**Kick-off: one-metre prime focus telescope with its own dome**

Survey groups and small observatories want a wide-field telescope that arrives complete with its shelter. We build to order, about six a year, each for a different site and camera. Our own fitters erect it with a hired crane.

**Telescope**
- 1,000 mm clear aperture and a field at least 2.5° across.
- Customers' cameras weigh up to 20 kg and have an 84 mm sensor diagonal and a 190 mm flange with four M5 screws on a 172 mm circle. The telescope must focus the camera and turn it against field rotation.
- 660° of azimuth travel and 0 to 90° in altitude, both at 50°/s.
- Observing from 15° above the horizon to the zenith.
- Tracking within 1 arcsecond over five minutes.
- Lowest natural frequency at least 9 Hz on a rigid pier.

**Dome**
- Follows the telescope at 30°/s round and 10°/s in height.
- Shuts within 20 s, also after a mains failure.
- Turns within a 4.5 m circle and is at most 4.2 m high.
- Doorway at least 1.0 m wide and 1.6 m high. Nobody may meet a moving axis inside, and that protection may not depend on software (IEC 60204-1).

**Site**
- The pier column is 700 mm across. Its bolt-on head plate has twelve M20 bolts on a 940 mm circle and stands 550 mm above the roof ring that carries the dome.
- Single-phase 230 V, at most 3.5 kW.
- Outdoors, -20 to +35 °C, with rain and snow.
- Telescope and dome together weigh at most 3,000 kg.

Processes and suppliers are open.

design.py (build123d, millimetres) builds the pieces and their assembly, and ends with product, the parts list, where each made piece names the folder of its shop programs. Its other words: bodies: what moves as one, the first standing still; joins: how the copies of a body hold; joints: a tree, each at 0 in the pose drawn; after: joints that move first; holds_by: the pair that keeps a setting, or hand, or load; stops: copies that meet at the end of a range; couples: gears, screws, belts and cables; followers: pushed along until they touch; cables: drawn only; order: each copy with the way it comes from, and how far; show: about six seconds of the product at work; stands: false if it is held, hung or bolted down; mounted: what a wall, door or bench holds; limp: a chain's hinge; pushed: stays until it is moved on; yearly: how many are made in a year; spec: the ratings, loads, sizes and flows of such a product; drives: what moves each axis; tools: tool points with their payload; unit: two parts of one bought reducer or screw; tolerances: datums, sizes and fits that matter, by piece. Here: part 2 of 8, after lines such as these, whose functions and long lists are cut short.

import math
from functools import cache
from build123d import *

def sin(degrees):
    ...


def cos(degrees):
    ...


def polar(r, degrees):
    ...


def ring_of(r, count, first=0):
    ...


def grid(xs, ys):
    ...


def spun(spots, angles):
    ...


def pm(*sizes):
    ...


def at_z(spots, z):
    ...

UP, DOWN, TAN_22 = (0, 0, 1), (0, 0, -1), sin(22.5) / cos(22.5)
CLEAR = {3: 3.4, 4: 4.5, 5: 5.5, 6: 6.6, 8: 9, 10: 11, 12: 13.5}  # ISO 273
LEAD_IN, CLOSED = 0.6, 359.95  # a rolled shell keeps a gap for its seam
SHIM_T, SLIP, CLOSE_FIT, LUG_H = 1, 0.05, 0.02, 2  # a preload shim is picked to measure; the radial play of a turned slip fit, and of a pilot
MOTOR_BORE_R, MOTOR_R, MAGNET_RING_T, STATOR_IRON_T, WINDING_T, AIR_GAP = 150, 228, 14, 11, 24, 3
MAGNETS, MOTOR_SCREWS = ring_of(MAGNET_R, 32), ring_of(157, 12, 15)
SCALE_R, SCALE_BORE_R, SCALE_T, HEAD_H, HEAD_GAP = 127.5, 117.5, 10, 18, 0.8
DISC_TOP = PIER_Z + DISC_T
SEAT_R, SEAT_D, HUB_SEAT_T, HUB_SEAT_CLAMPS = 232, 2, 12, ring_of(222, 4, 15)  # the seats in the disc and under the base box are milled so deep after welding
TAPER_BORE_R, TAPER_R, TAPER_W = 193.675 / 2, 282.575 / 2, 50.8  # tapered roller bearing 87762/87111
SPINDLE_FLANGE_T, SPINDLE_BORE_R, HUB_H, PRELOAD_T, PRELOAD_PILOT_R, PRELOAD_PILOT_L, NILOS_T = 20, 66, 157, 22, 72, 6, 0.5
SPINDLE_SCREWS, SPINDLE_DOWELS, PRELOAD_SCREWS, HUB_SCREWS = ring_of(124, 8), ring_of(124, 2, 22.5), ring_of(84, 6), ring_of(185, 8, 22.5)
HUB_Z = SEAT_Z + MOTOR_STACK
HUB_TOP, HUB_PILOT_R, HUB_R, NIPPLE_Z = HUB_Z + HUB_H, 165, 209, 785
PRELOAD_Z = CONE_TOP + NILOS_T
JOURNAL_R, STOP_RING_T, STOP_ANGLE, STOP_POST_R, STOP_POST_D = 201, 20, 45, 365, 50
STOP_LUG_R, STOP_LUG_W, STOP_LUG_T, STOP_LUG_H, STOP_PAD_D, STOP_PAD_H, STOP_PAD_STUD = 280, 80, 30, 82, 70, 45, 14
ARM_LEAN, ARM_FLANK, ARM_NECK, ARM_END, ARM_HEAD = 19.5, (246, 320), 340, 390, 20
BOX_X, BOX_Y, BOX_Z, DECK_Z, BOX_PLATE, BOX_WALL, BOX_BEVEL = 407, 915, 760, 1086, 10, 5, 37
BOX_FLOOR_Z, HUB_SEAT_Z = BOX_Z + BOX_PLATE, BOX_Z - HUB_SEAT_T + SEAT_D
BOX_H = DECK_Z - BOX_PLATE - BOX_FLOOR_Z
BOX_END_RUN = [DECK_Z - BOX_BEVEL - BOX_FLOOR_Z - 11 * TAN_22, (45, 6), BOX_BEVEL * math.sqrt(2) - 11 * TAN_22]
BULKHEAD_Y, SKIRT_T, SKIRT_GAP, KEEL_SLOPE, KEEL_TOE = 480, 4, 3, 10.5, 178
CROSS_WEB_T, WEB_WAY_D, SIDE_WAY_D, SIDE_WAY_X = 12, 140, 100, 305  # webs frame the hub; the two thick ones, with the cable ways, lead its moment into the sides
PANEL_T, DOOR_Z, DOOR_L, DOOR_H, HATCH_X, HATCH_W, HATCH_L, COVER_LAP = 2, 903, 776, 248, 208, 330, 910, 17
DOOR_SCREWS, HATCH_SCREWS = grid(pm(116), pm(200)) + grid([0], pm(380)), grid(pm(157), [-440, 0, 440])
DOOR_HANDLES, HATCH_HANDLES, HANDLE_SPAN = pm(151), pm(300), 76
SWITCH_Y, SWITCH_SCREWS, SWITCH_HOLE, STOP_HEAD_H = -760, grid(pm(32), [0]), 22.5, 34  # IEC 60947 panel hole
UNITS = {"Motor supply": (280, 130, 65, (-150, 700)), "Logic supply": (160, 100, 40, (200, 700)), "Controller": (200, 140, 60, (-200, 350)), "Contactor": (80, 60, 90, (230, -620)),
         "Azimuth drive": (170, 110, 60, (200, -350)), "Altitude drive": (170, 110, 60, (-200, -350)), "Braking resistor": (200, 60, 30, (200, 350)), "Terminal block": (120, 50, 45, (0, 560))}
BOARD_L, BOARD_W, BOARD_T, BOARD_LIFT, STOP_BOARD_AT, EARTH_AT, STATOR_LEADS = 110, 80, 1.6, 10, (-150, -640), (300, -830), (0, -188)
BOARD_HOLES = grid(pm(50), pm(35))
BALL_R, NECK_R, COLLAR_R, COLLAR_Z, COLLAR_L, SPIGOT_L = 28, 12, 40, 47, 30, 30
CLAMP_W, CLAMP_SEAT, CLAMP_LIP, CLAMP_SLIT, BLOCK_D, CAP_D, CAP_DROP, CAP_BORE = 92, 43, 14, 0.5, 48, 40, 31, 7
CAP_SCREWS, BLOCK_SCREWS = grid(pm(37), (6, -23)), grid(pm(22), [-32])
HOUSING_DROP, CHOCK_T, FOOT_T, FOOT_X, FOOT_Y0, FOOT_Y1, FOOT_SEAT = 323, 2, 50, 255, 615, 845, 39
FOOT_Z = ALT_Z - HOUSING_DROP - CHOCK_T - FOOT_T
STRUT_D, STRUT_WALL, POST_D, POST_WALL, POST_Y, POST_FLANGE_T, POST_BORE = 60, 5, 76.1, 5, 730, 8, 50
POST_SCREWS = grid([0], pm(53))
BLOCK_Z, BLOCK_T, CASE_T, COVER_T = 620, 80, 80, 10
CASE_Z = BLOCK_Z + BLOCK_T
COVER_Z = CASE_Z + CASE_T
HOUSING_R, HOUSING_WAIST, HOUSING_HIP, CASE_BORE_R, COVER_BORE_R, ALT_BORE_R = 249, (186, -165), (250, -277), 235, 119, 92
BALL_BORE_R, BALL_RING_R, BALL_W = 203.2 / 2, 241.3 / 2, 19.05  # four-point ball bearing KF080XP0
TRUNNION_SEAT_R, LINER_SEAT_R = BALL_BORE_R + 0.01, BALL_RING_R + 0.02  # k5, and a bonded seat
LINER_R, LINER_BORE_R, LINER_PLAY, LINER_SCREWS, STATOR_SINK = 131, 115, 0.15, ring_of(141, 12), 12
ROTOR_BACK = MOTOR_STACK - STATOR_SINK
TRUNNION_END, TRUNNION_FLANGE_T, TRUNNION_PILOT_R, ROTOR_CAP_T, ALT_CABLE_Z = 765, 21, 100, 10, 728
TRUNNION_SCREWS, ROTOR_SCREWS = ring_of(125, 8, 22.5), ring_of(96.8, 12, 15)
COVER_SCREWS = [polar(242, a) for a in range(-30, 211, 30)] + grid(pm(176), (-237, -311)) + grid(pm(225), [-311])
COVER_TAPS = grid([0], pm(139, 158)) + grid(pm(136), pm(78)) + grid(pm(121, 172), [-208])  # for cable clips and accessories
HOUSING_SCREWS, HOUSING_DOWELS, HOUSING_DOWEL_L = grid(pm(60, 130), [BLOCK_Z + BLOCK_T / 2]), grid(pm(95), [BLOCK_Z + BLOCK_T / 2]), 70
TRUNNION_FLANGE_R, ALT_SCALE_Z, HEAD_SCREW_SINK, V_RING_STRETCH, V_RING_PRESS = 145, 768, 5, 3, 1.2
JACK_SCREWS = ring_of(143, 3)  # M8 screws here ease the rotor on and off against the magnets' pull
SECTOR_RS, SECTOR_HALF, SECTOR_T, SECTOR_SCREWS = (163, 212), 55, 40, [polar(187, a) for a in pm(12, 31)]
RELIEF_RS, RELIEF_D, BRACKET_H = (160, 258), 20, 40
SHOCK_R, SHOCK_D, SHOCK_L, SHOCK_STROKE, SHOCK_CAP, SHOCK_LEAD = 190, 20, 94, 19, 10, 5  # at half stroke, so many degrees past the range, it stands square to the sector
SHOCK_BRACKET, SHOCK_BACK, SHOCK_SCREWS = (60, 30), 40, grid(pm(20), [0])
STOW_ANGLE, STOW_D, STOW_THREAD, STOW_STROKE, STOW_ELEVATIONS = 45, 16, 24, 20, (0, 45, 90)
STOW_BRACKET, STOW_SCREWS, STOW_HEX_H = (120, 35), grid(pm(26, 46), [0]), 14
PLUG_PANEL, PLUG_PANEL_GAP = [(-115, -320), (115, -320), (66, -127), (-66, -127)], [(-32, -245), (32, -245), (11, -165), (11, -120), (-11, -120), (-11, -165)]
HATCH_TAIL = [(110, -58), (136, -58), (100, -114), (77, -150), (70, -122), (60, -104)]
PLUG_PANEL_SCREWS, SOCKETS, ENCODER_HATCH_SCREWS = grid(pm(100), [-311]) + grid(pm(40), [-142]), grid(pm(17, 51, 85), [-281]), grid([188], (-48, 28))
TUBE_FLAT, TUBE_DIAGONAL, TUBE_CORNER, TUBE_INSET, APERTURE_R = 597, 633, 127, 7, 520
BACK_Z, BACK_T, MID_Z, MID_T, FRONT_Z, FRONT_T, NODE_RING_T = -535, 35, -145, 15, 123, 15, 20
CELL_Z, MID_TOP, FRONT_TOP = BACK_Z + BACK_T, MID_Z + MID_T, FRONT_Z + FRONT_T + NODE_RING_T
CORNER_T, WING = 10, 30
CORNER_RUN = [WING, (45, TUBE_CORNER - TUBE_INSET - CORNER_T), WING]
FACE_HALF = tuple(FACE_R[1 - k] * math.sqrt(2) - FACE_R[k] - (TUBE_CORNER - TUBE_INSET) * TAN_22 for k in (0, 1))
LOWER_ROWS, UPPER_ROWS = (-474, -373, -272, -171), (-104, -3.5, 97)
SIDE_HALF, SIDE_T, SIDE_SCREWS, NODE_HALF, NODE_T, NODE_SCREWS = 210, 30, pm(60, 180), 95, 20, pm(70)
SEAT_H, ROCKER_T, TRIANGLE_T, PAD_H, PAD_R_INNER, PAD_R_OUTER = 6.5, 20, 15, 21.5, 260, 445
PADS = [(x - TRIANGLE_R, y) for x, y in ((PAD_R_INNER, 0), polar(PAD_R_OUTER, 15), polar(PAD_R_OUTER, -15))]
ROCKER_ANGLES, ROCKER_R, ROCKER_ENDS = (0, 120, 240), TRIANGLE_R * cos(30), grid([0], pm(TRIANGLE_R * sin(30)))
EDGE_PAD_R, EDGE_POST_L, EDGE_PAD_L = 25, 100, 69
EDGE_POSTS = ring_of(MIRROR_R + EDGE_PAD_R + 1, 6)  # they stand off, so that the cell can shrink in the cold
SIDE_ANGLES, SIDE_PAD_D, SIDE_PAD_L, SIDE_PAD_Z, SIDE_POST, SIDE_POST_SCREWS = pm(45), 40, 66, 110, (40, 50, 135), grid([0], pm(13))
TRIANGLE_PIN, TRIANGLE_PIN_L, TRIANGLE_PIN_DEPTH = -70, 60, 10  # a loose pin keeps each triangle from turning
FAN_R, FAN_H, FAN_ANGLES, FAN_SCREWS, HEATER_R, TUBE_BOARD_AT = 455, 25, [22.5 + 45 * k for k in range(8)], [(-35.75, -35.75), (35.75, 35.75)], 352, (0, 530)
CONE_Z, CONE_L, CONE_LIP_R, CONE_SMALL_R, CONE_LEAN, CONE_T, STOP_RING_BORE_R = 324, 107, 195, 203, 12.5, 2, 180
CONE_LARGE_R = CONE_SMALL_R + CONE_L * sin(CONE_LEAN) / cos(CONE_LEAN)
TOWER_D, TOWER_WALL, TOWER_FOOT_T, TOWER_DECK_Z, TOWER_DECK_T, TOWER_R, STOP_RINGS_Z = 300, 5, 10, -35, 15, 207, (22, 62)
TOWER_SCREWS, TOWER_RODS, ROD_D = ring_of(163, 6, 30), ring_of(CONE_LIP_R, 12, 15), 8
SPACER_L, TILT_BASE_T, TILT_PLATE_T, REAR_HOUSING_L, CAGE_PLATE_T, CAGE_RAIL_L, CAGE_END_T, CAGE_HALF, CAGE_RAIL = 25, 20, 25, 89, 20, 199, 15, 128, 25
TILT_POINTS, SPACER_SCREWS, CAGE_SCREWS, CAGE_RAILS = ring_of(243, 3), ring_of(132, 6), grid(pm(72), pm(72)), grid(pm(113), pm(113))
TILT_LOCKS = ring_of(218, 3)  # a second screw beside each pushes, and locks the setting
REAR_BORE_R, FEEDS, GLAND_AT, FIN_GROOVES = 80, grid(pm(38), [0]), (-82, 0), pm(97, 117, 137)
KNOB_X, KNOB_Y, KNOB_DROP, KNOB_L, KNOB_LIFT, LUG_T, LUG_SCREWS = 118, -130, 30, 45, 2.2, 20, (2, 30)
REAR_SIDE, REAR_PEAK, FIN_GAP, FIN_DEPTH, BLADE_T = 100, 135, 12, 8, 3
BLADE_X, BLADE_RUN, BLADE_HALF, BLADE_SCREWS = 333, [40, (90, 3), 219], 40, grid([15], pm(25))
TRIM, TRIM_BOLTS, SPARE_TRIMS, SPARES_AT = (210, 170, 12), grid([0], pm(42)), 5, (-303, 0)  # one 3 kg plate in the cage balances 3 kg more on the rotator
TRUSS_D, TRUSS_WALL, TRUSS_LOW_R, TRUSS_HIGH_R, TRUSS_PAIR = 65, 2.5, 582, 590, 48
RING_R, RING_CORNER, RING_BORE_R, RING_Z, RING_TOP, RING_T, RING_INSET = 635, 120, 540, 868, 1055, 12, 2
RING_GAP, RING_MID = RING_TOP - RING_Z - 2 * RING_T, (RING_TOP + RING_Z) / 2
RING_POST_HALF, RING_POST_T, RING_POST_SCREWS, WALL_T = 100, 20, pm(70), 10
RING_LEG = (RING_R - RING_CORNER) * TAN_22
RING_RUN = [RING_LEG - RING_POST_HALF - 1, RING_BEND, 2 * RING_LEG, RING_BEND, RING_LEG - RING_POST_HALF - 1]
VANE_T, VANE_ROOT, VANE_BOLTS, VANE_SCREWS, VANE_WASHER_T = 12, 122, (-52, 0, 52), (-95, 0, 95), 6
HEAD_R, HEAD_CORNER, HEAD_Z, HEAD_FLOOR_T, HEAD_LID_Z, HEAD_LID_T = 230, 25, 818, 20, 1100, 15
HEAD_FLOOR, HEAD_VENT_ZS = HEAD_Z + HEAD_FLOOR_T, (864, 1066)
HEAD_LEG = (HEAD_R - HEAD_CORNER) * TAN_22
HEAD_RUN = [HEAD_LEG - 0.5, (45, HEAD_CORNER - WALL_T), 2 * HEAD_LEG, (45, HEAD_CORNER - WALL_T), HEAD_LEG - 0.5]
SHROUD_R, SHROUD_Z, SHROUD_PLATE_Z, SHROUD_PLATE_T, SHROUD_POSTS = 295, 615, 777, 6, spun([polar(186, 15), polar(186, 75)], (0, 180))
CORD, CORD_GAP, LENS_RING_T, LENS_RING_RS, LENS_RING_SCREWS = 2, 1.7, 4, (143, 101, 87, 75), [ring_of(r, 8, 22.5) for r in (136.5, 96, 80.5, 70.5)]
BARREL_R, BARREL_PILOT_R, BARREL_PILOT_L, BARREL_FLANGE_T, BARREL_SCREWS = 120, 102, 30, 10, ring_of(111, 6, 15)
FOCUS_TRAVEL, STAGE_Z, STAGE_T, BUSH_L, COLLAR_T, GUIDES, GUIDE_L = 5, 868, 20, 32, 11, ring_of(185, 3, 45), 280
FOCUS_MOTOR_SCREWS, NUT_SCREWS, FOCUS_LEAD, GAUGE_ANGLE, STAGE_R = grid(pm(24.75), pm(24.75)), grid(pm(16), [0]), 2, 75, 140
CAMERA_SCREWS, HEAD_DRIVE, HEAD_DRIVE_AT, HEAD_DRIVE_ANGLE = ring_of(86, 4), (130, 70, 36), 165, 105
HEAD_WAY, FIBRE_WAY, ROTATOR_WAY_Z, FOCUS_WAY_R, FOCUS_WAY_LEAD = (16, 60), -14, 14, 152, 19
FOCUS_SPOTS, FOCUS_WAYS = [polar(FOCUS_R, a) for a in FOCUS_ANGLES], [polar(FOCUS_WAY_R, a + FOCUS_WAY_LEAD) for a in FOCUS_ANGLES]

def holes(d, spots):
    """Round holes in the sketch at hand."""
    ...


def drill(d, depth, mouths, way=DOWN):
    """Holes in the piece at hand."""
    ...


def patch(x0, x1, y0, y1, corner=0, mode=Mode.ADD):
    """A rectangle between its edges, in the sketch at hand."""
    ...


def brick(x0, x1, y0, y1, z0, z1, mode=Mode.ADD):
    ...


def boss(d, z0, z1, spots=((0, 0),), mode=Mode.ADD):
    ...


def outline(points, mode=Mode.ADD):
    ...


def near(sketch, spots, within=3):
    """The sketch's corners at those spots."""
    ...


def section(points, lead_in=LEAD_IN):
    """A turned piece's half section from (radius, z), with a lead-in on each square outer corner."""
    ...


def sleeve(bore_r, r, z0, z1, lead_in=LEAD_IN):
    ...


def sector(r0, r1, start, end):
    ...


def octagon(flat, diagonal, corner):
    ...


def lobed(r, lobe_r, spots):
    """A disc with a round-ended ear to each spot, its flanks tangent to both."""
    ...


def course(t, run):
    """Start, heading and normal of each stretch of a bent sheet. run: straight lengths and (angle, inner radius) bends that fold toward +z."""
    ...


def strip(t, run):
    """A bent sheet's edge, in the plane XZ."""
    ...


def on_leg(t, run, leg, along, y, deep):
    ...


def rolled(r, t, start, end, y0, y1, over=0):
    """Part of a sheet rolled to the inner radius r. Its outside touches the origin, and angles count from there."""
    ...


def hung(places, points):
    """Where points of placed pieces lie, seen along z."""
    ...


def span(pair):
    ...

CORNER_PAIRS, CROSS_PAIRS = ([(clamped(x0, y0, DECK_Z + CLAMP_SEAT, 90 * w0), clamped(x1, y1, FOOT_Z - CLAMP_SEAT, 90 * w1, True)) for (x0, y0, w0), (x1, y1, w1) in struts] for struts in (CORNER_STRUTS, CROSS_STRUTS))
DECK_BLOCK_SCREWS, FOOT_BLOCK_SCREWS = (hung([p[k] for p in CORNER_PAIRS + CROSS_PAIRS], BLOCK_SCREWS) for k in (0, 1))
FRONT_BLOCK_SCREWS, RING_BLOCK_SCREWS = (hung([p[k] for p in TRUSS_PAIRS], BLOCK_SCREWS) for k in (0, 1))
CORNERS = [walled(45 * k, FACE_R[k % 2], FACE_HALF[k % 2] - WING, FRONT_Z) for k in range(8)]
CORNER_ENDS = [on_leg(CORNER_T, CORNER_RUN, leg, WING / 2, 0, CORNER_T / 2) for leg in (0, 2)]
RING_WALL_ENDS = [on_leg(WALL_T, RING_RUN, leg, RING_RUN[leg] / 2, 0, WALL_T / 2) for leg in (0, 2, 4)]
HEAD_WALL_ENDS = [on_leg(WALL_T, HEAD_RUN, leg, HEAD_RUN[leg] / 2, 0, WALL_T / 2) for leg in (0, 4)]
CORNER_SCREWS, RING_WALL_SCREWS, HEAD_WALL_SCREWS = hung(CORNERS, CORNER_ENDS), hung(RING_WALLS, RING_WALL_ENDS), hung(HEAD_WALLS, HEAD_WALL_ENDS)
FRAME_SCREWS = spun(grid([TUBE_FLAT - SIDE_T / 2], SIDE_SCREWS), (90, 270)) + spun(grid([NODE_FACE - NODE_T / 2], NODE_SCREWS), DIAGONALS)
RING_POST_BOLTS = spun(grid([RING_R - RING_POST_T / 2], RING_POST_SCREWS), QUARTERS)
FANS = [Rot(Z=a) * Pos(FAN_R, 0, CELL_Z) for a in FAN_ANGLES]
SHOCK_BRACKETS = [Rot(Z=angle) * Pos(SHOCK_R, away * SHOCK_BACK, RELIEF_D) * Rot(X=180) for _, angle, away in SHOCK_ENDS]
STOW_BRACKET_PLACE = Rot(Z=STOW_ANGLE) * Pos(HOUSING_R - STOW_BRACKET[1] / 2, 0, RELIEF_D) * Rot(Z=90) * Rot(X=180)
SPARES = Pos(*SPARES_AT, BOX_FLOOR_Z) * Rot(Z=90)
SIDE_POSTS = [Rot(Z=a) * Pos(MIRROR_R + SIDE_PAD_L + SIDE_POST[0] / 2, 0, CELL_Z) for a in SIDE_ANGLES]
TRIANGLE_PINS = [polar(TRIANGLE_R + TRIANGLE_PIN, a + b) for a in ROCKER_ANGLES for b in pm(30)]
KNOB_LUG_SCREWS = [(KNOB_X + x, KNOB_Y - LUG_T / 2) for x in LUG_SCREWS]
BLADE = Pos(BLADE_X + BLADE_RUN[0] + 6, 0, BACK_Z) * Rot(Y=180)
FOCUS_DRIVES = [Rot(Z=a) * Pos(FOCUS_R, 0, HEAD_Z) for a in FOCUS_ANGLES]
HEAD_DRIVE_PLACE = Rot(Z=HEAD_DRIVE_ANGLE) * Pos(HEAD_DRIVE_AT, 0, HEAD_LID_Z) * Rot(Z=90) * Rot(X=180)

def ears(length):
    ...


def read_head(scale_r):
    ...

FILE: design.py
def make_preload_ring():
    """Its pilot centres the encoder's scale on the spindle."""
    ledge, pilot, seat = HUB_TOP + HEAD_H - SCALE_T - PRELOAD_Z, PRELOAD_PILOT_R - CLOSE_FIT, SCALE_BORE_R - CLOSE_FIT
    with BuildPart() as ring:
        revolve(section([(SPINDLE_BORE_R, -PRELOAD_PILOT_L), (pilot, -PRELOAD_PILOT_L), (pilot, 0), (110, 0), (110, 4), (122, 4), (122, ledge), (seat, ledge), (seat, PRELOAD_T), (SPINDLE_BORE_R, PRELOAD_T)]))
        drill(CLEAR[8], PRELOAD_T, at_z(PRELOAD_SCREWS, PRELOAD_T))
    return ring.part


def make_preload_shim():
    return flat_ring(PRELOAD_PILOT_R + 0.5, TAPER_BORE_R - 1, SHIM_T, CLEAR[8], PRELOAD_SCREWS)


def make_azimuth_stop_ring():
    """The arm's flanks lie flat on the buffers"""
    flank = [(x, (x * sin(ARM_LEAN) - STOP_LUG_T / 2 - STOP_PAD_H) / cos(ARM_LEAN)) for x in ARM_FLANK]
    side = [(JOURNAL_R, flank[0][1]), *flank, (ARM_NECK, ARM_HEAD), (ARM_END, ARM_HEAD)]
    with BuildPart() as ring:
        with BuildSketch() as plan:
            Circle(MOTOR_R)
            outline(side + [(x, -y) for x, y in side[::-1]])
            fillet([v for v in plan.vertices() if v.X > JOURNAL_R], 5)
            holes(2 * JOURNAL_R + 0.8, [(0, 0)])
        extrude(amount=STOP_RING_T)
    return ring.part


def make_stop_post():
    return pipe(STOP_POST_D, 0, HUB_Z + STOP_RING_T - DISC_TOP)


def make_stop_lug():
    with BuildPart() as lug:
        brick(-STOP_LUG_W / 2, STOP_LUG_W / 2, -STOP_LUG_T / 2, STOP_LUG_T / 2, 0, STOP_LUG_H)
        drill(12, STOP_LUG_T, [(0, STOP_LUG_T / 2, HUB_Z + STOP_RING_T / 2 - BOX_Z + STOP_LUG_H)], (0, -1, 0))
    return lug.part


def make_magnet_ring():
    with BuildPart() as ring:
        with BuildSketch():
            Circle(MOTOR_R)
            holes(2 * MOTOR_BORE_R, [(0, 0)])
            holes(CLEAR[6], MOTOR_SCREWS)
            holes(4, MAGNETS)
        extrude(amount=MAGNET_RING_T)
    return ring.part


def make_stator_iron():
    with BuildPart() as iron:
        with BuildSketch():
            Circle(MOTOR_R)
            holes(2 * MOTOR_BORE_R, [(0, 0)])
            holes(CLEAR[6], MOTOR_SCREWS)
            holes(14, spun([STATOR_LEADS], (0, 180)))
        extrude(amount=STATOR_IRON_T)
    return iron.part


# Base box

def make_box_floor():
    with BuildPart() as floor:
        with BuildSketch():
            Rectangle(2 * BOX_X, 2 * BOX_Y)
            holes(2 * HUB_PILOT_R + 2, [(0, 0)])
            holes(CLEAR[12], HUB_SCREWS)
            holes(10, hung([SPARES], TRIM_BOLTS))
            holes(16, [STATOR_LEADS])
            holes(5, [(x + u, y) for length, _, _, (x, y) in UNITS.values() for u, _ in ears(length)] + [EARTH_AT])
            holes(3, hung([Pos(STOP_BOARD_AT)], BOARD_HOLES))
        extrude(amount=BOX_PLATE)
    return floor.part


def make_hub_seat():
    """Welded under the floor. Its face and its bore take the hub"""
    with BuildPart() as seat:
        with BuildSketch():
            Circle(SEAT_R)
            holes(2 * (HUB_PILOT_R + SLIP), [(0, 0)])
            holes(CLEAR[12], HUB_SCREWS)
            holes(CLEAR[6], HUB_SEAT_CLAMPS)
            holes(14, [STATOR_LEADS])
        extrude(amount=HUB_SEAT_T)
        boss(2 * HUB_R + 4, 0, SEAT_D, mode=Mode.SUBTRACT)
    return seat.part


def make_box_deck():
    with BuildPart() as deck:
        with BuildSketch():
            Rectangle(2 * BOX_X, 2 * (BOX_Y - BOX_BEVEL - 3.6))
            with Locations(*grid(pm(HATCH_X), [0])):
                RectangleRounded(HATCH_W - 2 * COVER_LAP, HATCH_L - 2 * COVER_LAP, 25, mode=Mode.SUBTRACT)
            holes(5, hung([Pos(x) for x in pm(HATCH_X)], HATCH_SCREWS))
            holes(CLEAR[10], spun(DECK_BLOCK_SCREWS, (0, 180)))
            holes(POST_BORE, grid([0], pm(POST_Y)))
            holes(8, hung([Pos(Y=y) for y in pm(POST_Y)], POST_SCREWS))
        extrude(amount=BOX_PLATE)
    return deck.part


def make_box_side():
    knee, switch = DECK_Z - BOX_BEVEL - BOX_FLOOR_Z, Pos(SWITCH_Y, DOOR_Z - BOX_FLOOR_Z)
    with BuildPart() as side:
        with BuildSketch():
            outline([(-BOX_Y, 0), (BOX_Y, 0), (BOX_Y, knee), (BOX_Y - BOX_H + knee, BOX_H), (-BOX_Y + BOX_H - knee, BOX_H), (-BOX_Y, knee)])
            holes(SWITCH_HOLE, hung([switch], [(0, 0)]))
            holes(5, hung([switch], SWITCH_SCREWS))
        extrude(amount=BOX_WALL)
    return side.part


def make_box_end():
    door = Pos(DOOR_Z - BOX_FLOOR_Z, 0)
    with BuildPart() as end:
        extrude(strip(BOX_WALL, BOX_END_RUN), BOX_X - BOX_WALL, both=True)
        with BuildSketch():
            with Locations(door):
                RectangleRounded(DOOR_H - 2 * COVER_LAP, DOOR_L - 2 * COVER_LAP, 15)
        extrude(amount=BOX_WALL, mode=Mode.SUBTRACT)
        drill(5, BOX_WALL, at_z(hung([door], DOOR_SCREWS), 0), UP)
    return end.part


def make_bulkhead():
    with BuildPart() as web:
        with BuildSketch():
            patch(BOX_WALL - BOX_X, BOX_X - BOX_WALL, 0, BOX_H)
            with Locations(*grid([-255, 0, 255], [BOX_H / 2])):
                RectangleRounded(200, 210, 40, mode=Mode.SUBTRACT)
        extrude(amount=BOX_WALL)
    return web.part


def make_cross_web():
    with BuildPart() as web:
        with BuildSketch():
            patch(BOX_WALL - BOX_X, BOX_X - BOX_WALL, 0, BOX_H)
            holes(WEB_WAY_D, [(0, BOX_H / 2)])
            holes(SIDE_WAY_D, grid(pm(SIDE_WAY_X), [BOX_H / 2]))
        extrude(amount=CROSS_WEB_T)
    return web.part


def make_hub_web():
    return flat_bar(-HUB_R, HUB_R, 0, BOX_H, BOX_WALL)


def make_skirt():
    with BuildPart() as skirt:
        add(rolled(BOX_X - SKIRT_T, SKIRT_T, 0, CLOSED, 0, BOX_Z - DISC_TOP - SKIRT_GAP))
    return skirt.part


def make_keel():
    toe = lambda x: (x, (BOX_Y - math.sqrt(BOX_X ** 2 - x ** 2) - 0.1) / cos(KEEL_SLOPE))
    with BuildPart() as keel:
        with BuildSketch():
            with BuildLine():
                Polyline(toe(-KEEL_TOE), (-BOX_X, 0), (BOX_X, 0), toe(KEEL_TOE))
                ThreePointArc(toe(KEEL_TOE), toe(0), toe(-KEEL_TOE))
            make_face()
        extrude(amount=BOX_WALL, dir=UP)
    return keel.part


def make_access_panel():
    with BuildPart() as panel:
        with BuildSketch():
            RectangleRounded(DOOR_H, DOOR_L, 15)
            holes(CLEAR[5], DOOR_SCREWS)
            holes(CLEAR[4], grid(pm(HANDLE_SPAN / 2), DOOR_HANDLES))
        extrude(amount=PANEL_T)
    return panel.part


def make_hatch():
    with BuildPart() as hatch:
        with BuildSketch():
            RectangleRounded(HATCH_W, HATCH_L, 15)
            holes(CLEAR[5], HATCH_SCREWS)
            holes(CLEAR[4], [(0, y + v) for y in HATCH_HANDLES for v in pm(HANDLE_SPAN / 2)])
        extrude(amount=PANEL_T)
    return hatch.part


def board():
    with BuildPart() as pcb:
        with BuildSketch():
            Rectangle(BOARD_L, BOARD_W)
            holes(3.2, BOARD_HOLES)
        extrude(amount=BOARD_T)
    return pcb.part


def make_stop_board():
    return board()


def make_tube_board():
    return board()


# Struts

def make_clamp_block():
    with BuildPart() as block:
        brick(-CLAMP_W / 2, CLAMP_W / 2, -BLOCK_D, -CLAMP_SLIT, -CLAMP_SEAT, CLAMP_LIP)
        fillet(block.edges().filter_by(Axis.Y), 2)
        Sphere(BALL_R, mode=Mode.SUBTRACT)
        drill(6, 18, [(x, -CLAMP_SLIT, z) for x, z in CAP_SCREWS], (0, -1, 0))
        drill(10, 23, at_z(BLOCK_SCREWS, -CLAMP_SEAT), UP)
    return block.part


def make_clamp_cap():
    mouths = [(x, CAP_D, z) for x, z in CAP_SCREWS]
    with BuildPart() as cap:
        brick(-CLAMP_W / 2, CLAMP_W / 2, CLAMP_SLIT, CAP_D, -CAP_DROP, CLAMP_LIP)
        fillet(cap.edges().filter_by(Axis.Y), 2)
        Sphere(BALL_R, mode=Mode.SUBTRACT)
        drill(CLEAR[6], CAP_D, mouths, (0, -1, 0))
        drill(11, CAP_BORE, mouths, (0, -1, 0))
    return cap.part


def ball_end(bore):
    shoulder, spigot_r, throat = COLLAR_Z + COLLAR_L, bore / 2 - 0.2, math.sqrt(BALL_R ** 2 - NECK_R ** 2)
    with BuildPart() as end:
        with BuildSketch(Plane.XZ) as half:
            Circle(BALL_R)
            patch(-BALL_R, 0, -BALL_R, BALL_R, mode=Mode.SUBTRACT)
            outline([(0, 0), (NECK_R, 0), (NECK_R, COLLAR_Z), (COLLAR_R, COLLAR_Z), (COLLAR_R, shoulder), (spigot_r, shoulder), (spigot_r, shoulder + SPIGOT_L), (0, shoulder + SPIGOT_L)])
            fillet(near(half, [(NECK_R, throat), (NECK_R, COLLAR_Z)]), 4.5)
            chamfer(near(half, [(COLLAR_R, COLLAR_Z), (COLLAR_R, shoulder), (spigot_r, shoulder + SPIGOT_L)]), 1.5)
        revolve()
    return end.part


def make_strut_end():
    return ball_end(STRUT_D - 2 * STRUT_WALL)


def make_truss_end():
    return ball_end(TRUSS_D - 2 * TRUSS_WALL)


def pipe(d, wall, length, lead_in=0):
    with BuildPart() as tube:
        with BuildSketch():
            Circle(d / 2)
            if wall:
                holes(d - 2 * wall, [(0, 0)])
        extrude(amount=length)
        if lead_in:
            chamfer(tube.edges().filter_by(GeomType.CIRCLE), lead_in)
    return tube.part


def between_ends(pair):
    return span(pair) - 2 * (COLLAR_Z + COLLAR_L)


def make_corner_strut():
    return pipe(STRUT_D, STRUT_WALL, between_ends(CORNER_PAIRS[0]))


def make_cross_strut():
    return pipe(STRUT_D, STRUT_WALL, between_ends(CROSS_PAIRS[0]))


def make_centre_post():
    return pipe(POST_D, POST_WALL, FOOT_Z - CHOCK_T - DECK_Z - 2 * POST_FLANGE_T)


def post_flange(t):
    with BuildPart() as flange:
        with BuildSketch():
            RectangleRounded(90, 132, 30)
            holes(POST_BORE, [(0, 0)])
            holes(CLEAR[8], POST_SCREWS)
        extrude(amount=t)
    return flange.part


def make_post_flange():
    return post_flange(POST_FLANGE_T)


def make_housing_foot():
    with BuildPart() as foot:
        with BuildSketch():
            patch(-FOOT_X, FOOT_X, FOOT_Y0, FOOT_Y1, 45)
            holes(POST_BORE, [(0, POST_Y)])
            holes(CLEAR[10], FOOT_BLOCK_SCREWS)
            holes(CLEAR[12], HOUSING_SCREWS)
            holes(10, HOUSING_DOWELS)
        extrude(amount=FOOT_T)
        drill(18, FOOT_T - FOOT_SEAT, at_z(FOOT_BLOCK_SCREWS, FOOT_T))
        drill(8, 22, at_z(hung([Pos(Y=POST_Y)], POST_SCREWS), 0), UP)
        drill(5, 10, [(x, FOOT_Y1, FOOT_T / 2) for x in range(-200, 201, 50)], (0, -1, 0))  # for cable clips
    return foot.part


# Altitude housings

def keyhole():
    (wx, wy), (hx, hy) = HOUSING_WAIST, HOUSING_HIP
    with BuildSketch(mode=Mode.PRIVATE) as shape:
        Circle(HOUSING_R)
        outline([(-hx, -HOUSING_DROP), (hx, -HOUSING_DROP), (hx, hy), (wx, wy), (0, 0), (-wx, wy), (-hx, hy)])
        fillet(near(shape, [(wx, wy), (-wx, wy), (hx, hy), (-hx, hy)], 5), 30)
    return shape.sketch


def make_bearing_block():
    """The stator is sunk in its outer face, and its inner face is relieved for the stops."""
    bore_r, floor = LINER_R + LINER_PLAY, BLOCK_T - STATOR_SINK
    with BuildPart() as block:
        extrude(keyhole(), BLOCK_T)
        boss(2 * bore_r, 0, BLOCK_T, mode=Mode.SUBTRACT)
        boss(2 * MOTOR_R + 1, floor, BLOCK_T, mode=Mode.SUBTRACT)
        with BuildSketch():
            Circle(RELIEF_RS[1])
            holes(2 * RELIEF_RS[0], [(0, 0)])
        extrude(amount=RELIEF_D, mode=Mode.SUBTRACT)
        drill(6, 19, at_z(MOTOR_SCREWS + LINER_SCREWS, floor))
        drill(6, 15, at_z(COVER_SCREWS, BLOCK_T))
        drill(10, 24, [(x, -HOUSING_DROP, BLOCK_T / 2) for x, _ in HOUSING_DOWELS], (0, 1, 0))
        drill(12, 30, [(x, -HOUSING_DROP, BLOCK_T / 2) for x, _ in HOUSING_SCREWS], (0, 1, 0))
        drill(12, 28, [(0, HOUSING_R, BLOCK_T / 2)], (0, -1, 0))
        drill(8, 24, at_z(hung(SHOCK_BRACKETS, SHOCK_SCREWS), RELIEF_D), UP)
        drill(10, 26, at_z(hung([STOW_BRACKET_PLACE], STOW_SCREWS), RELIEF_D), UP)
    return block.part


def make_bearing_liner():
    """Its two seats are ground in one holding, and its flange centres the stator"""
    floor, upper, flange_r = BLOCK_T - STATOR_SINK, BLOCK_T - BALL_W, MOTOR_BORE_R - 0.1
    with BuildPart() as liner:
        revolve(section([(LINER_SEAT_R, 0), (LINER_R, 0), (LINER_R, floor), (flange_r, floor), (flange_r, BLOCK_T), (LINER_SEAT_R, BLOCK_T),
                         (LINER_SEAT_R, upper), (LINER_BORE_R, upper), (LINER_BORE_R, BALL_W), (LINER_SEAT_R, BALL_W)]))
        drill(CLEAR[6], STATOR_SINK, at_z(LINER_SCREWS, BLOCK_T))
    return liner.part


def bracket(size, thread_d, screw_d, head_d, spots):
    """A block that is screwed to the relieved face, with a fine thread through it."""
    length, thick = size
    with BuildPart() as block:
        brick(-length / 2, length / 2, -thick / 2, thick / 2, 0, BRACKET_H)
        drill(thread_d, thick, [(0, thick / 2, RELIEF_D)], (0, -1, 0))
        drill(CLEAR[screw_d], BRACKET_H, at_z(spots, BRACKET_H))
        drill(head_d, sunk(screw_d), at_z(spots, BRACKET_H))
    return block.part


def sunk(d):
    """The depth of a cap screw's counterbore."""
    return d + 0.5


def make_shock_bracket():
    return bracket(SHOCK_BRACKET, SHOCK_D, 8, 14.5, SHOCK_SCREWS)


def make_stow_bracket():
    return bracket(STOW_BRACKET, STOW_THREAD, 10, 17, STOW_SCREWS)


def make_motor_case():
    with BuildPart() as case:
        with BuildSketch() as plan:
            add(keyhole())
            holes(2 * CASE_BORE_R, [(0, 0)])
            patch(-105, 105, -HOUSING_DROP - 1, 0, mode=Mode.SUBTRACT)  # cable way
            holes(CLEAR[6], COVER_SCREWS)
        extrude(amount=CASE_T)
    return case.part


def cover_outline():
    with BuildSketch(mode=Mode.PRIVATE) as shape:
        add(keyhole())
        holes(2 * COVER_BORE_R, [(0, 0)])
        holes(CLEAR[6], COVER_SCREWS)
        holes(4, PLUG_PANEL_SCREWS + ENCODER_HATCH_SCREWS)
        patch(-102, 102, -298, -264, 10, Mode.SUBTRACT)
        patch(126, 141, -42, 22, 7, Mode.SUBTRACT)  # a feeler passes here to the encoder's gap
    return shape.sketch


def make_housing_cover():
    with BuildPart() as cover:
        extrude(cover_outline(), COVER_T)
        drill(5.5, COVER_T, at_z(read_head(SCALE_R), COVER_T))
        drill(18, HEAD_SCREW_SINK, at_z(read_head(SCALE_R), COVER_T))
        drill(4, 7, at_z(COVER_TAPS, COVER_T))
    return cover.part


def make_idle_cover():
    with BuildPart() as cover:
        extrude(cover_outline(), COVER_T)
    return cover.part


def make_plug_panel():
    with BuildPart() as panel:
        with BuildSketch() as plan:
            outline(PLUG_PANEL)
            outline(PLUG_PANEL_GAP, Mode.SUBTRACT)
            fillet(plan.vertices().group_by(Axis.Y)[-1], 20)
            fillet(plan.vertices().group_by(Axis.Y)[0], 10)
            holes(CLEAR[4], PLUG_PANEL_SCREWS)
            holes(20.2, SOCKETS)
        extrude(amount=PANEL_T)
    return panel.part


def make_encoder_hatch():
    with BuildPart() as hatch:
        with BuildSketch():
            patch(100, 200, -58, 38, 14)
            outline(HATCH_TAIL)
            holes(2 * COVER_BORE_R + 6, [(0, 0)])
            holes(CLEAR[4], ENCODER_HATCH_SCREWS)
        extrude(amount=PANEL_T)
    return hatch.part


def make_trunnion():
    shoulder, end, pilot = BLOCK_Z - TUBE_FLAT, TRUNNION_END - SHIM_T - TUBE_FLAT, TRUNNION_PILOT_R - SLIP
    with BuildPart() as trunnion:
        revolve(section([(ALT_BORE_R + 2, -10), (pilot, -10), (pilot, 0), (TRUNNION_FLANGE_R, 0), (TRUNNION_FLANGE_R, TRUNNION_FLANGE_T), (108, TRUNNION_FLANGE_T), (108, shoulder), (TRUNNION_SEAT_R, shoulder),
                         (TRUNNION_SEAT_R, end), (ALT_BORE_R, end), (ALT_BORE_R, 60), (ALT_BORE_R + 2, 60)]))
        drill(8, TRUNNION_FLANGE_T, at_z(TRUNNION_SCREWS, TRUNNION_FLANGE_T))
        drill(5, 15, at_z(ROTOR_SCREWS, end))
        drill(22, 12, [(0, -TRUNNION_SEAT_R, ALT_CABLE_Z - TUBE_FLAT)], (0, 1, 0))
    return trunnion.part


def make_rotor_hub():
    bore, end, ring, nose = TRUNNION_SEAT_R + SLIP, TRUNNION_END - CASE_Z, ROTOR_BACK - 8, SCALE_BORE_R - CLOSE_FIT
    face, ledge, top = ROTOR_BACK + 12, ALT_SCALE_Z - CASE_Z, COVER_Z + COVER_T - CASE_Z - 2
    with BuildPart() as hub:
        revolve(section([(bore, 0), (108, 0), (108, 3), (125, 3), (125, ring), (MOTOR_BORE_R - 0.1, ring), (MOTOR_BORE_R - 0.1, ROTOR_BACK), (168, ROTOR_BACK), (168, face), (122, face), (122, ledge),
                         (nose, ledge), (nose, top), (105, top), (105, end + ROTOR_CAP_T), (ALT_BORE_R, end + ROTOR_CAP_T), (ALT_BORE_R, end), (bore, end)]))
        drill(6, face - ROTOR_BACK, at_z(MOTOR_SCREWS, face))
        drill(8, face - ring, at_z(JACK_SCREWS, face))
        drill(CLEAR[5], ROTOR_CAP_T, at_z(ROTOR_SCREWS, end + ROTOR_CAP_T))
        drill(22, 26, [(0, -125, ALT_CABLE_Z - CASE_Z)], (0, 1, 0))
    return hub.part


def make_bearing_spacer():
    with BuildPart() as spacer:
        revolve(sleeve(TRUNNION_SEAT_R + SLIP, 108, 0, BLOCK_T - BALL_W))
    return spacer.part


def make_rotor_shim():
    return flat_ring(ALT_BORE_R, BALL_BORE_R - 0.3, SHIM_T, CLEAR[5], ROTOR_SCREWS)


def make_stop_sector():
    """Its ends meet the shock absorbers, and its rim has the plunger's holes"""
    with BuildPart() as stop:
        extrude(sector(*SECTOR_RS, -SECTOR_HALF, SECTOR_HALF), SECTOR_T, dir=UP)
        drill(10, 26, at_z(SECTOR_SCREWS, 0), UP)
        for a in [elevation + STOW_ANGLE - 90 for elevation in STOW_ELEVATIONS]:
            drill(STOW_D + 0.5, STOW_STROKE + 1, [(*polar(SECTOR_RS[1] + 1, a), BLOCK_Z - TUBE_FLAT)], (*polar(-1, a), 0))
    return stop.part


# Mirror box

def box_outline():
    return octagon(TUBE_FLAT, TUBE_DIAGONAL, TUBE_CORNER)


def make_back_plate():
    with BuildPart() as plate:
        with BuildSketch():
            add(box_outline())
            holes(2 * REAR_BORE_R, [(0, 0)])
            holes(76, hung(FANS, [(0, 0)]))
            holes(CLEAR[5], CORNER_SCREWS)
            holes(CLEAR[6], TOWER_SCREWS + KNOB_LUG_SCREWS)
            holes(CLEAR[10], EDGE_POSTS + hung(SIDE_POSTS, SIDE_POST_SCREWS))
            holes(16, spun([(ROCKER_R, 0)], ROCKER_ANGLES))
        extrude(amount=BACK_T)
        drill(6, TRIANGLE_PIN_DEPTH + 3, at_z(TRIANGLE_PINS, BACK_T))
        drill(4, 15, at_z(hung(FANS, FAN_SCREWS), BACK_T))
        drill(3, 10, at_z(hung([Pos(TUBE_BOARD_AT)], BOARD_HOLES), BACK_T))
        drill(8, 22, at_z(SPACER_SCREWS, 0), UP)
        drill(5, 15, at_z(hung([BLADE], BLADE_SCREWS), 0), UP)
    return plate.part


def make_mid_ring():
    """The corner posts pass through its slots."""
    r, play = TUBE_CORNER - TUBE_INSET, 0.5
    with BuildPart() as ring:
        with BuildSketch():
            add(box_outline())
            holes(2 * APERTURE_R + 30, [(0, 0)])
            holes(CLEAR[8], FRAME_SCREWS)
        extrude(amount=MID_T)
        slot = Pos(-play, 0, -play) * strip(CORNER_T + 2 * play, [WING + play, (45, r - CORNER_T - play), WING + play])
        for corner in CORNERS:
            extrude(corner * slot, FRONT_Z, dir=DOWN, mode=Mode.SUBTRACT)
    return ring.part


def front_ring(t):
    with BuildPart() as ring:
        with BuildSketch():
            add(box_outline())
            holes(2 * APERTURE_R, [(0, 0)])
            holes(CLEAR[5], CORNER_SCREWS)
            holes(CLEAR[8], FRAME_SCREWS)
            holes(CLEAR[10], FRONT_BLOCK_SCREWS)
        extrude(amount=t)
    return ring.part


def make_front_ring():
    return front_ring(FRONT_T)

def make_node_ring():
    return front_ring(NODE_RING_T)


def make_corner_post():
    length = FRONT_Z - CELL_Z
    with BuildPart() as post:
        extrude(strip(CORNER_T, CORNER_RUN), length, dir=(0, 1, 0))
        drill(5, 19, CORNER_ENDS, (0, 1, 0))
        drill(5, 19, [p + Vector(0, length, 0) for p in CORNER_ENDS], (0, -1, 0))
        for leg in (0, 2):
            drill(5, CORNER_T, [on_leg(CORNER_T, CORNER_RUN, leg, WING / 2, FRONT_Z - z, 0) for z in LOWER_ROWS + UPPER_ROWS], course(CORNER_T, CORNER_RUN)[leg][2])
    return post.part


def edge_taps(d, depth, xs, y0, y1, t):
    """Tapped holes in the lower and the upper edge of the plate at hand."""
    drill(d, depth, [(x, y0, t / 2) for x in xs], (0, 1, 0))
    drill(d, depth, [(x, y1, t / 2) for x in xs], (0, -1, 0))


def make_trunnion_plate():
    with BuildPart() as plate:
        with BuildSketch():
            patch(-SIDE_HALF, SIDE_HALF, MID_TOP, FRONT_Z)
            holes(2 * TRUNNION_PILOT_R, [(0, 0)])
            holes(CLEAR[8], TRUNNION_SCREWS)
            holes(CLEAR[10], SECTOR_SCREWS)
        extrude(amount=SIDE_T)
        edge_taps(8, 21, SIDE_SCREWS, MID_TOP, FRONT_Z, SIDE_T)
    return plate.part


def make_node_plate():
    with BuildPart() as plate:
        with BuildSketch():
            patch(-NODE_HALF, NODE_HALF, MID_TOP, FRONT_Z)
            holes(16, grid(pm(48), [-75]))
            holes(6, grid((-48, 0, 48), (-40, 0, 40, 75)) + grid(pm(48), [110]))
        extrude(amount=NODE_T)
        edge_taps(8, 21, NODE_SCREWS, MID_TOP, FRONT_Z, NODE_T)
    return plate.part


def panel_screws(kind, rows):
    return grid(pm(FACE_HALF[kind] - WING / 2), rows)


def box_panel(kind, y0, y1, rows, x0=None, vents=()):
    with BuildPart() as panel:
        with BuildSketch():
            patch(x0 or -FACE_HALF[kind], FACE_HALF[kind], y0 + 0.5, y1 - 0.5, 2)
            holes(CLEAR[5], panel_screws(kind, rows))
            if vents:
                holes(3.5, vents)
        extrude(amount=PANEL_T)
    return panel.part


def make_wide_panel():
    return box_panel(0, CELL_Z, MID_Z, LOWER_ROWS)


def make_narrow_panel():
    return box_panel(1, CELL_Z, MID_Z, LOWER_ROWS, vents=grid(pm(33, 99), range(-458, -180, 45)))


def make_upper_panel():
    return box_panel(0, MID_TOP, FRONT_Z, UPPER_ROWS)


def make_strip_panel():
    return box_panel(1, MID_TOP, FRONT_Z, UPPER_ROWS, NODE_HALF + 0.5)


def make_rocker():
    with BuildPart() as rocker:
        with BuildSketch():
            SlotCenterToCenter(math.dist(*ROCKER_ENDS), 44, rotation=90)
            holes(CLEAR[10], [(0, 0)])
            holes(10, ROCKER_ENDS)
        extrude(amount=ROCKER_T)
    return rocker.part


def make_triangle():
    with BuildPart() as triangle:
        with BuildSketch():
            outline(PADS)
            offset(amount=18)
            holes(CLEAR[10], [(0, 0)])
            holes(10, PADS)
            holes(7, [(TRIANGLE_PIN, 0)])
        extrude(amount=TRIANGLE_T)
    return triangle.part


def make_mirror_pad():
    with BuildPart() as pad:
        revolve(section([(0, -12), (5.05, -12), (5.05, 0), (14, 0), (14, PAD_H), (0, PAD_H)]))
    return pad.part


def tapped_bar(d, length, low, high):
    with BuildPart() as bar:
        boss(d, 0, length)
        drill(low, 2.5 * low, [(0, 0, 0)], UP)
        drill(high, 2.8 * high, [(0, 0, length)])
    return bar.part


def make_edge_post():
    return tapped_bar(32, EDGE_POST_L, 10, 10)


def make_edge_pad():
    """Its brim keeps the mirror in"""
    brim = EDGE_PAD_L - 8
    with BuildPart() as pad:
        revolve(section([(5.5, 0), (EDGE_PAD_R, 0), (EDGE_PAD_R, brim), (34, brim), (34, EDGE_PAD_L), (5.5, EDGE_PAD_L)], 0.4))
    return pad.part


def make_side_post():
    deep, wide, high = SIDE_POST
    with BuildPart() as post:
        brick(-deep / 2, deep / 2, -wide / 2, wide / 2, 0, high)
        drill(10, 27, at_z(SIDE_POST_SCREWS, 0), UP)
        drill(12, deep, [(-deep / 2, 0, SIDE_PAD_Z)], (1, 0, 0))
    return post.part


def make_side_pad():
    with BuildPart() as pad:
        revolve(section([(0, -20), (6.05, -20), (6.05, 0), (SIDE_PAD_D / 2, 0), (SIDE_PAD_D / 2, SIDE_PAD_L), (0, SIDE_PAD_L)]))
    return pad.part


def flat_ring(bore_r, r, t, d=None, spots=()):
    with BuildPart() as ring:
        with BuildSketch():
            Circle(r)
            holes(2 * bore_r, [(0, 0)])
            if d:
                holes(d, spots)
        extrude(amount=t)
    return ring.part


def make_tower_foot():
    return flat_ring(TOWER_D / 2 - 15, 175, TOWER_FOOT_T, 6, TOWER_SCREWS)


def make_tower_tube():
    return pipe(TOWER_D, TOWER_WALL, TOWER_DECK_Z - CELL_Z - TOWER_FOOT_T)


def make_tower_deck():
    return flat_ring(TOWER_D / 2 - 15, TOWER_R, TOWER_DECK_T)


def make_tower_rod():
    return pipe(ROD_D, 0, CONE_Z - TOWER_DECK_Z - TOWER_DECK_T)


def make_stop_ring():
    return flat_ring(STOP_RING_BORE_R, CONE_LIP_R, CONE_T, ROD_D + 0.1, TOWER_RODS)


def make_baffle_cone():
    """Its narrow lip stands on the rods' ends."""
    rim, heel = (CONE_LARGE_R + CONE_T * cos(CONE_LEAN), CONE_L - CONE_T * sin(CONE_LEAN)), (CONE_SMALL_R + CONE_T * (1 - sin(CONE_LEAN)) / cos(CONE_LEAN), -CONE_T)
    with BuildPart() as cone:
        with BuildSketch(Plane.XZ) as half:
            outline([(CONE_LIP_R, 0), (CONE_SMALL_R, 0), (CONE_LARGE_R, CONE_L), rim, heel, (CONE_LIP_R, -CONE_T)])
            fillet(near(half, [(CONE_SMALL_R, 0)], 1), 2 * CONE_T)
            fillet(near(half, [heel], 1), 3 * CONE_T)
        revolve()
    return cone.part


# Rear tilt stage and cage

def make_rear_spacer():
    with BuildPart() as spacer:
        revolve(sleeve(110, 150, 0, SPACER_L))
        drill(CLEAR[8], SPACER_L, at_z(SPACER_SCREWS, SPACER_L))
    return spacer.part


def make_tilt_base():
    with BuildPart() as base:
        with BuildSketch():
            add(lobed(150, 30, TILT_POINTS))
            holes(2 * REAR_BORE_R, [(0, 0)])
            holes(CLEAR[8], SPACER_SCREWS)
            holes(10, TILT_POINTS)
        extrude(amount=TILT_BASE_T)
    return base.part


def make_tilt_plate():
    with BuildPart() as plate:
        with BuildSketch():
            add(lobed(180, 32, TILT_POINTS))
            holes(2 * REAR_BORE_R, [(0, 0)])
            holes(CLEAR[10], TILT_POINTS)
            holes(8, CAGE_SCREWS)
            holes(10, TILT_LOCKS)
        extrude(amount=TILT_PLATE_T)
        drill(CLEAR[10], 10, at_z(TILT_LOCKS, 0), UP)
    return plate.part


def make_rear_housing():
    with BuildPart() as housing:
        with BuildSketch() as plan:
            outline(spun([(150, -REAR_SIDE), (150, REAR_SIDE), (85, REAR_SIDE), (0, REAR_PEAK), (-85, REAR_SIDE)], (0, 180)))
            fillet(near(plan, grid(pm(85), pm(REAR_SIDE))), 12)
            holes(2 * REAR_BORE_R, [(0, 0)])
            holes(CLEAR[8], CAGE_SCREWS)
            with Locations(*grid(FIN_GROOVES, pm(REAR_SIDE))):
                Rectangle(FIN_GAP, 2 * FIN_DEPTH, mode=Mode.SUBTRACT)
        extrude(amount=REAR_HOUSING_L)
    return housing.part


def make_cage_plate():
    with BuildPart() as plate:
        with BuildSketch():
            RectangleRounded(2 * CAGE_HALF + 6, 2 * CAGE_HALF + 6, 5)
            holes(2 * REAR_BORE_R, [(0, 0)])
            holes(CLEAR[8], CAGE_SCREWS)
        extrude(amount=CAGE_PLATE_T)
    return plate.part


def make_cage_rail():
    with BuildPart() as rail:
        with BuildSketch():
            Rectangle(CAGE_RAIL, CAGE_RAIL)
        extrude(amount=CAGE_RAIL_L)
        drill(5, CAGE_RAIL, [(0, -CAGE_RAIL / 2, CAGE_RAIL_L * k / 7) for k in (2, 5)], (0, 1, 0))
    return rail.part


def make_cage_end():
    with BuildPart() as end:
        with BuildSketch():
            RectangleRounded(2 * CAGE_HALF + 6, 2 * CAGE_HALF + 6, 5)
            holes(16, FEEDS + [GLAND_AT])
            holes(21, CAGE_SCREWS)  # the driver passes here
            holes(10, TRIM_BOLTS)
        extrude(amount=CAGE_END_T)
    return end.part


def make_trim_weight():
    with BuildPart() as plate:
        with BuildSketch():
            RectangleRounded(*TRIM[:2], 10)
            holes(CLEAR[10], TRIM_BOLTS)
            holes(22, FEEDS + [GLAND_AT])
        extrude(amount=TRIM[2])
    return plate.part


def make_knob_lug():
    with BuildPart() as lug:
        with BuildSketch():
            patch(-28, 42, 0, KNOB_DROP + 14, 5)
            holes(8, [(0, KNOB_DROP)])
        extrude(amount=LUG_T)
        drill(6, 16, [(x, 0, LUG_T / 2) for x in LUG_SCREWS], (0, 1, 0))
    return lug.part


def make_cable_blade():
    with BuildPart() as blade:
        extrude(strip(BLADE_T, BLADE_RUN), BLADE_HALF, both=True)
        drill(CLEAR[5], BLADE_T, at_z(BLADE_SCREWS, BLADE_T))
        drill(9, BLADE_T, [on_leg(BLADE_T, BLADE_RUN, 2, along, y, 0) for along, y in grid((100, 190), pm(20))], (-1, 0, 0))
    return blade.part


# Top end

def make_ring_flange():
    with BuildPart() as flange:
        with BuildSketch():
            add(octagon(RING_R, RING_R, RING_CORNER))
            holes(2 * RING_BORE_R, [(0, 0)])
            holes(CLEAR[5], RING_WALL_SCREWS)
            holes(CLEAR[8], RING_POST_BOLTS)
            holes(CLEAR[10], RING_BLOCK_SCREWS)
        extrude(amount=RING_T)
    return flange.part


def make_ring_post():
    with BuildPart() as post:
        with BuildSketch():
            Rectangle(2 * RING_POST_HALF, RING_GAP)
            holes(CLEAR[6], grid([0], VANE_BOLTS))
        extrude(amount=RING_POST_T)
        edge_taps(8, 24, RING_POST_SCREWS, -RING_GAP / 2, RING_GAP / 2, RING_POST_T)
    return post.part


def make_ring_wall():
    with BuildPart() as wall:
        extrude(strip(WALL_T, RING_RUN), RING_GAP, dir=(0, 1, 0))
        drill(5, 18, RING_WALL_ENDS, (0, 1, 0))
        drill(5, 18, [p + Vector(0, RING_GAP, 0) for p in RING_WALL_ENDS], (0, -1, 0))
        trim = grid([RING_LEG + 50 * k for k in range(-3, 4)], [RING_GAP / 2 + y for y in pm(17.5, 52.5)])  # for trim weights
        drill(6, WALL_T, [on_leg(WALL_T, RING_RUN, 2, along, y, 0) for along, y in trim], course(WALL_T, RING_RUN)[2][2])
    return wall.part


def make_vane():
    tip, half = RING_R - RING_POST_T, RING_GAP / 2 - 1
    with BuildPart() as vane:
        with BuildSketch():
            outline([(HEAD_R, -VANE_ROOT), (RING_BORE_R - 5, -half), (tip, -half), (tip, half), (RING_BORE_R - 5, half), (HEAD_R, VANE_ROOT)])
            for x0, x1 in ((270, 400), (430, 570)):
                patch(x0, x1, -50, 50, 25, Mode.SUBTRACT)
        extrude(amount=VANE_T)
        drill(6, 20, [(HEAD_R, y, VANE_T / 2) for y in VANE_SCREWS], (1, 0, 0))
        drill(6, 20, [(tip, y, VANE_T / 2) for y in VANE_BOLTS], (-1, 0, 0))
    return vane.part


def make_vane_washer():
    with BuildPart() as washer:
        revolve(section([(3.3, 0), (21, 0), (21, VANE_WASHER_T), (3.3, VANE_WASHER_T)], 1))
    return washer.part


def make_head_wall():
    height = HEAD_LID_Z - HEAD_FLOOR
    with BuildPart() as wall:
        extrude(strip(WALL_T, HEAD_RUN), height, dir=(0, 1, 0))
        drill(5, 16, HEAD_WALL_ENDS, (0, 1, 0))
        drill(5, 16, [p + Vector(0, height, 0) for p in HEAD_WALL_ENDS], (0, -1, 0))
        inward = course(WALL_T, HEAD_RUN)[2][2]
        drill(CLEAR[6], WALL_T, [on_leg(WALL_T, HEAD_RUN, 2, HEAD_LEG, HEAD_LID_Z - RING_MID + y, 0) for y in VANE_SCREWS], inward)
        for leg, z in grid((0, 4), HEAD_VENT_ZS):
            _, ahead, up = course(WALL_T, HEAD_RUN)[leg]
            with BuildSketch(Plane(on_leg(WALL_T, HEAD_RUN, leg, HEAD_RUN[leg] / 2, HEAD_LID_Z - z, 0), x_dir=ahead, z_dir=up)):
                SlotOverall(44, WALL_T)
            extrude(amount=WALL_T, mode=Mode.SUBTRACT)
        for d, along in ((15, HEAD_WAY[0]), (11, FIBRE_WAY)):
            drill(d, WALL_T, [on_leg(WALL_T, HEAD_RUN, 2, HEAD_LEG + along, HEAD_LID_Z - RING_MID - HEAD_WAY[1], 0)], inward)
    return wall.part


def make_head_floor():
    with BuildPart() as floor:
        with BuildSketch():
            add(octagon(HEAD_R + 2, HEAD_R + 2, HEAD_CORNER))
            holes(2 * BARREL_PILOT_R + 0.1, [(0, 0)])
            holes(50.2, FOCUS_SPOTS)
            holes(CLEAR[5], HEAD_WALL_SCREWS + BARREL_SCREWS)
            holes(5, hung(FOCUS_DRIVES, FOCUS_MOTOR_SCREWS))
            holes(CLEAR[6], GUIDES)
            holes(8, SHROUD_POSTS)
            holes(20.5, FOCUS_WAYS)
        extrude(amount=HEAD_FLOOR_T)
    return floor.part


def make_head_lid():
    with BuildPart() as lid:
        with BuildSketch():
            add(octagon(HEAD_R + 2, HEAD_R + 2, HEAD_CORNER))
            holes(CLEAR[5], HEAD_WALL_SCREWS)
            holes(12.1, GUIDES)  # it stays on the rods' ends when its screws are out
            with Locations(*grid(pm(165), [-45])):
                SlotOverall(100, 28, rotation=90, mode=Mode.SUBTRACT)  # grips
            holes(5, hung([HEAD_DRIVE_PLACE], ears(HEAD_DRIVE[0])))
            holes(16.5, ring_of(45, 6) + [(0, 0)])  # the camera's air
        extrude(amount=HEAD_LID_T)
    return lid.part


def make_shroud():
    with BuildPart() as shroud:
        add(rolled(SHROUD_R - PANEL_T, PANEL_T, 0, CLOSED, 0, SHROUD_PLATE_Z - SHROUD_Z))
    return shroud.part


def make_shroud_plate():
    with BuildPart() as plate:
        with BuildSketch():
            Circle(SHROUD_R)
            holes(2 * LENS_RING_RS[0] + 6, [(0, 0)])
            holes(104, FOCUS_SPOTS)
            holes(CLEAR[8], SHROUD_POSTS)
        extrude(amount=SHROUD_PLATE_T)
    return plate.part


def make_shroud_post():
    with BuildPart() as post:
        revolve(sleeve(4.5, 24.5, 0, HEAD_Z - SHROUD_PLATE_Z - SHROUD_PLATE_T))
    return post.part
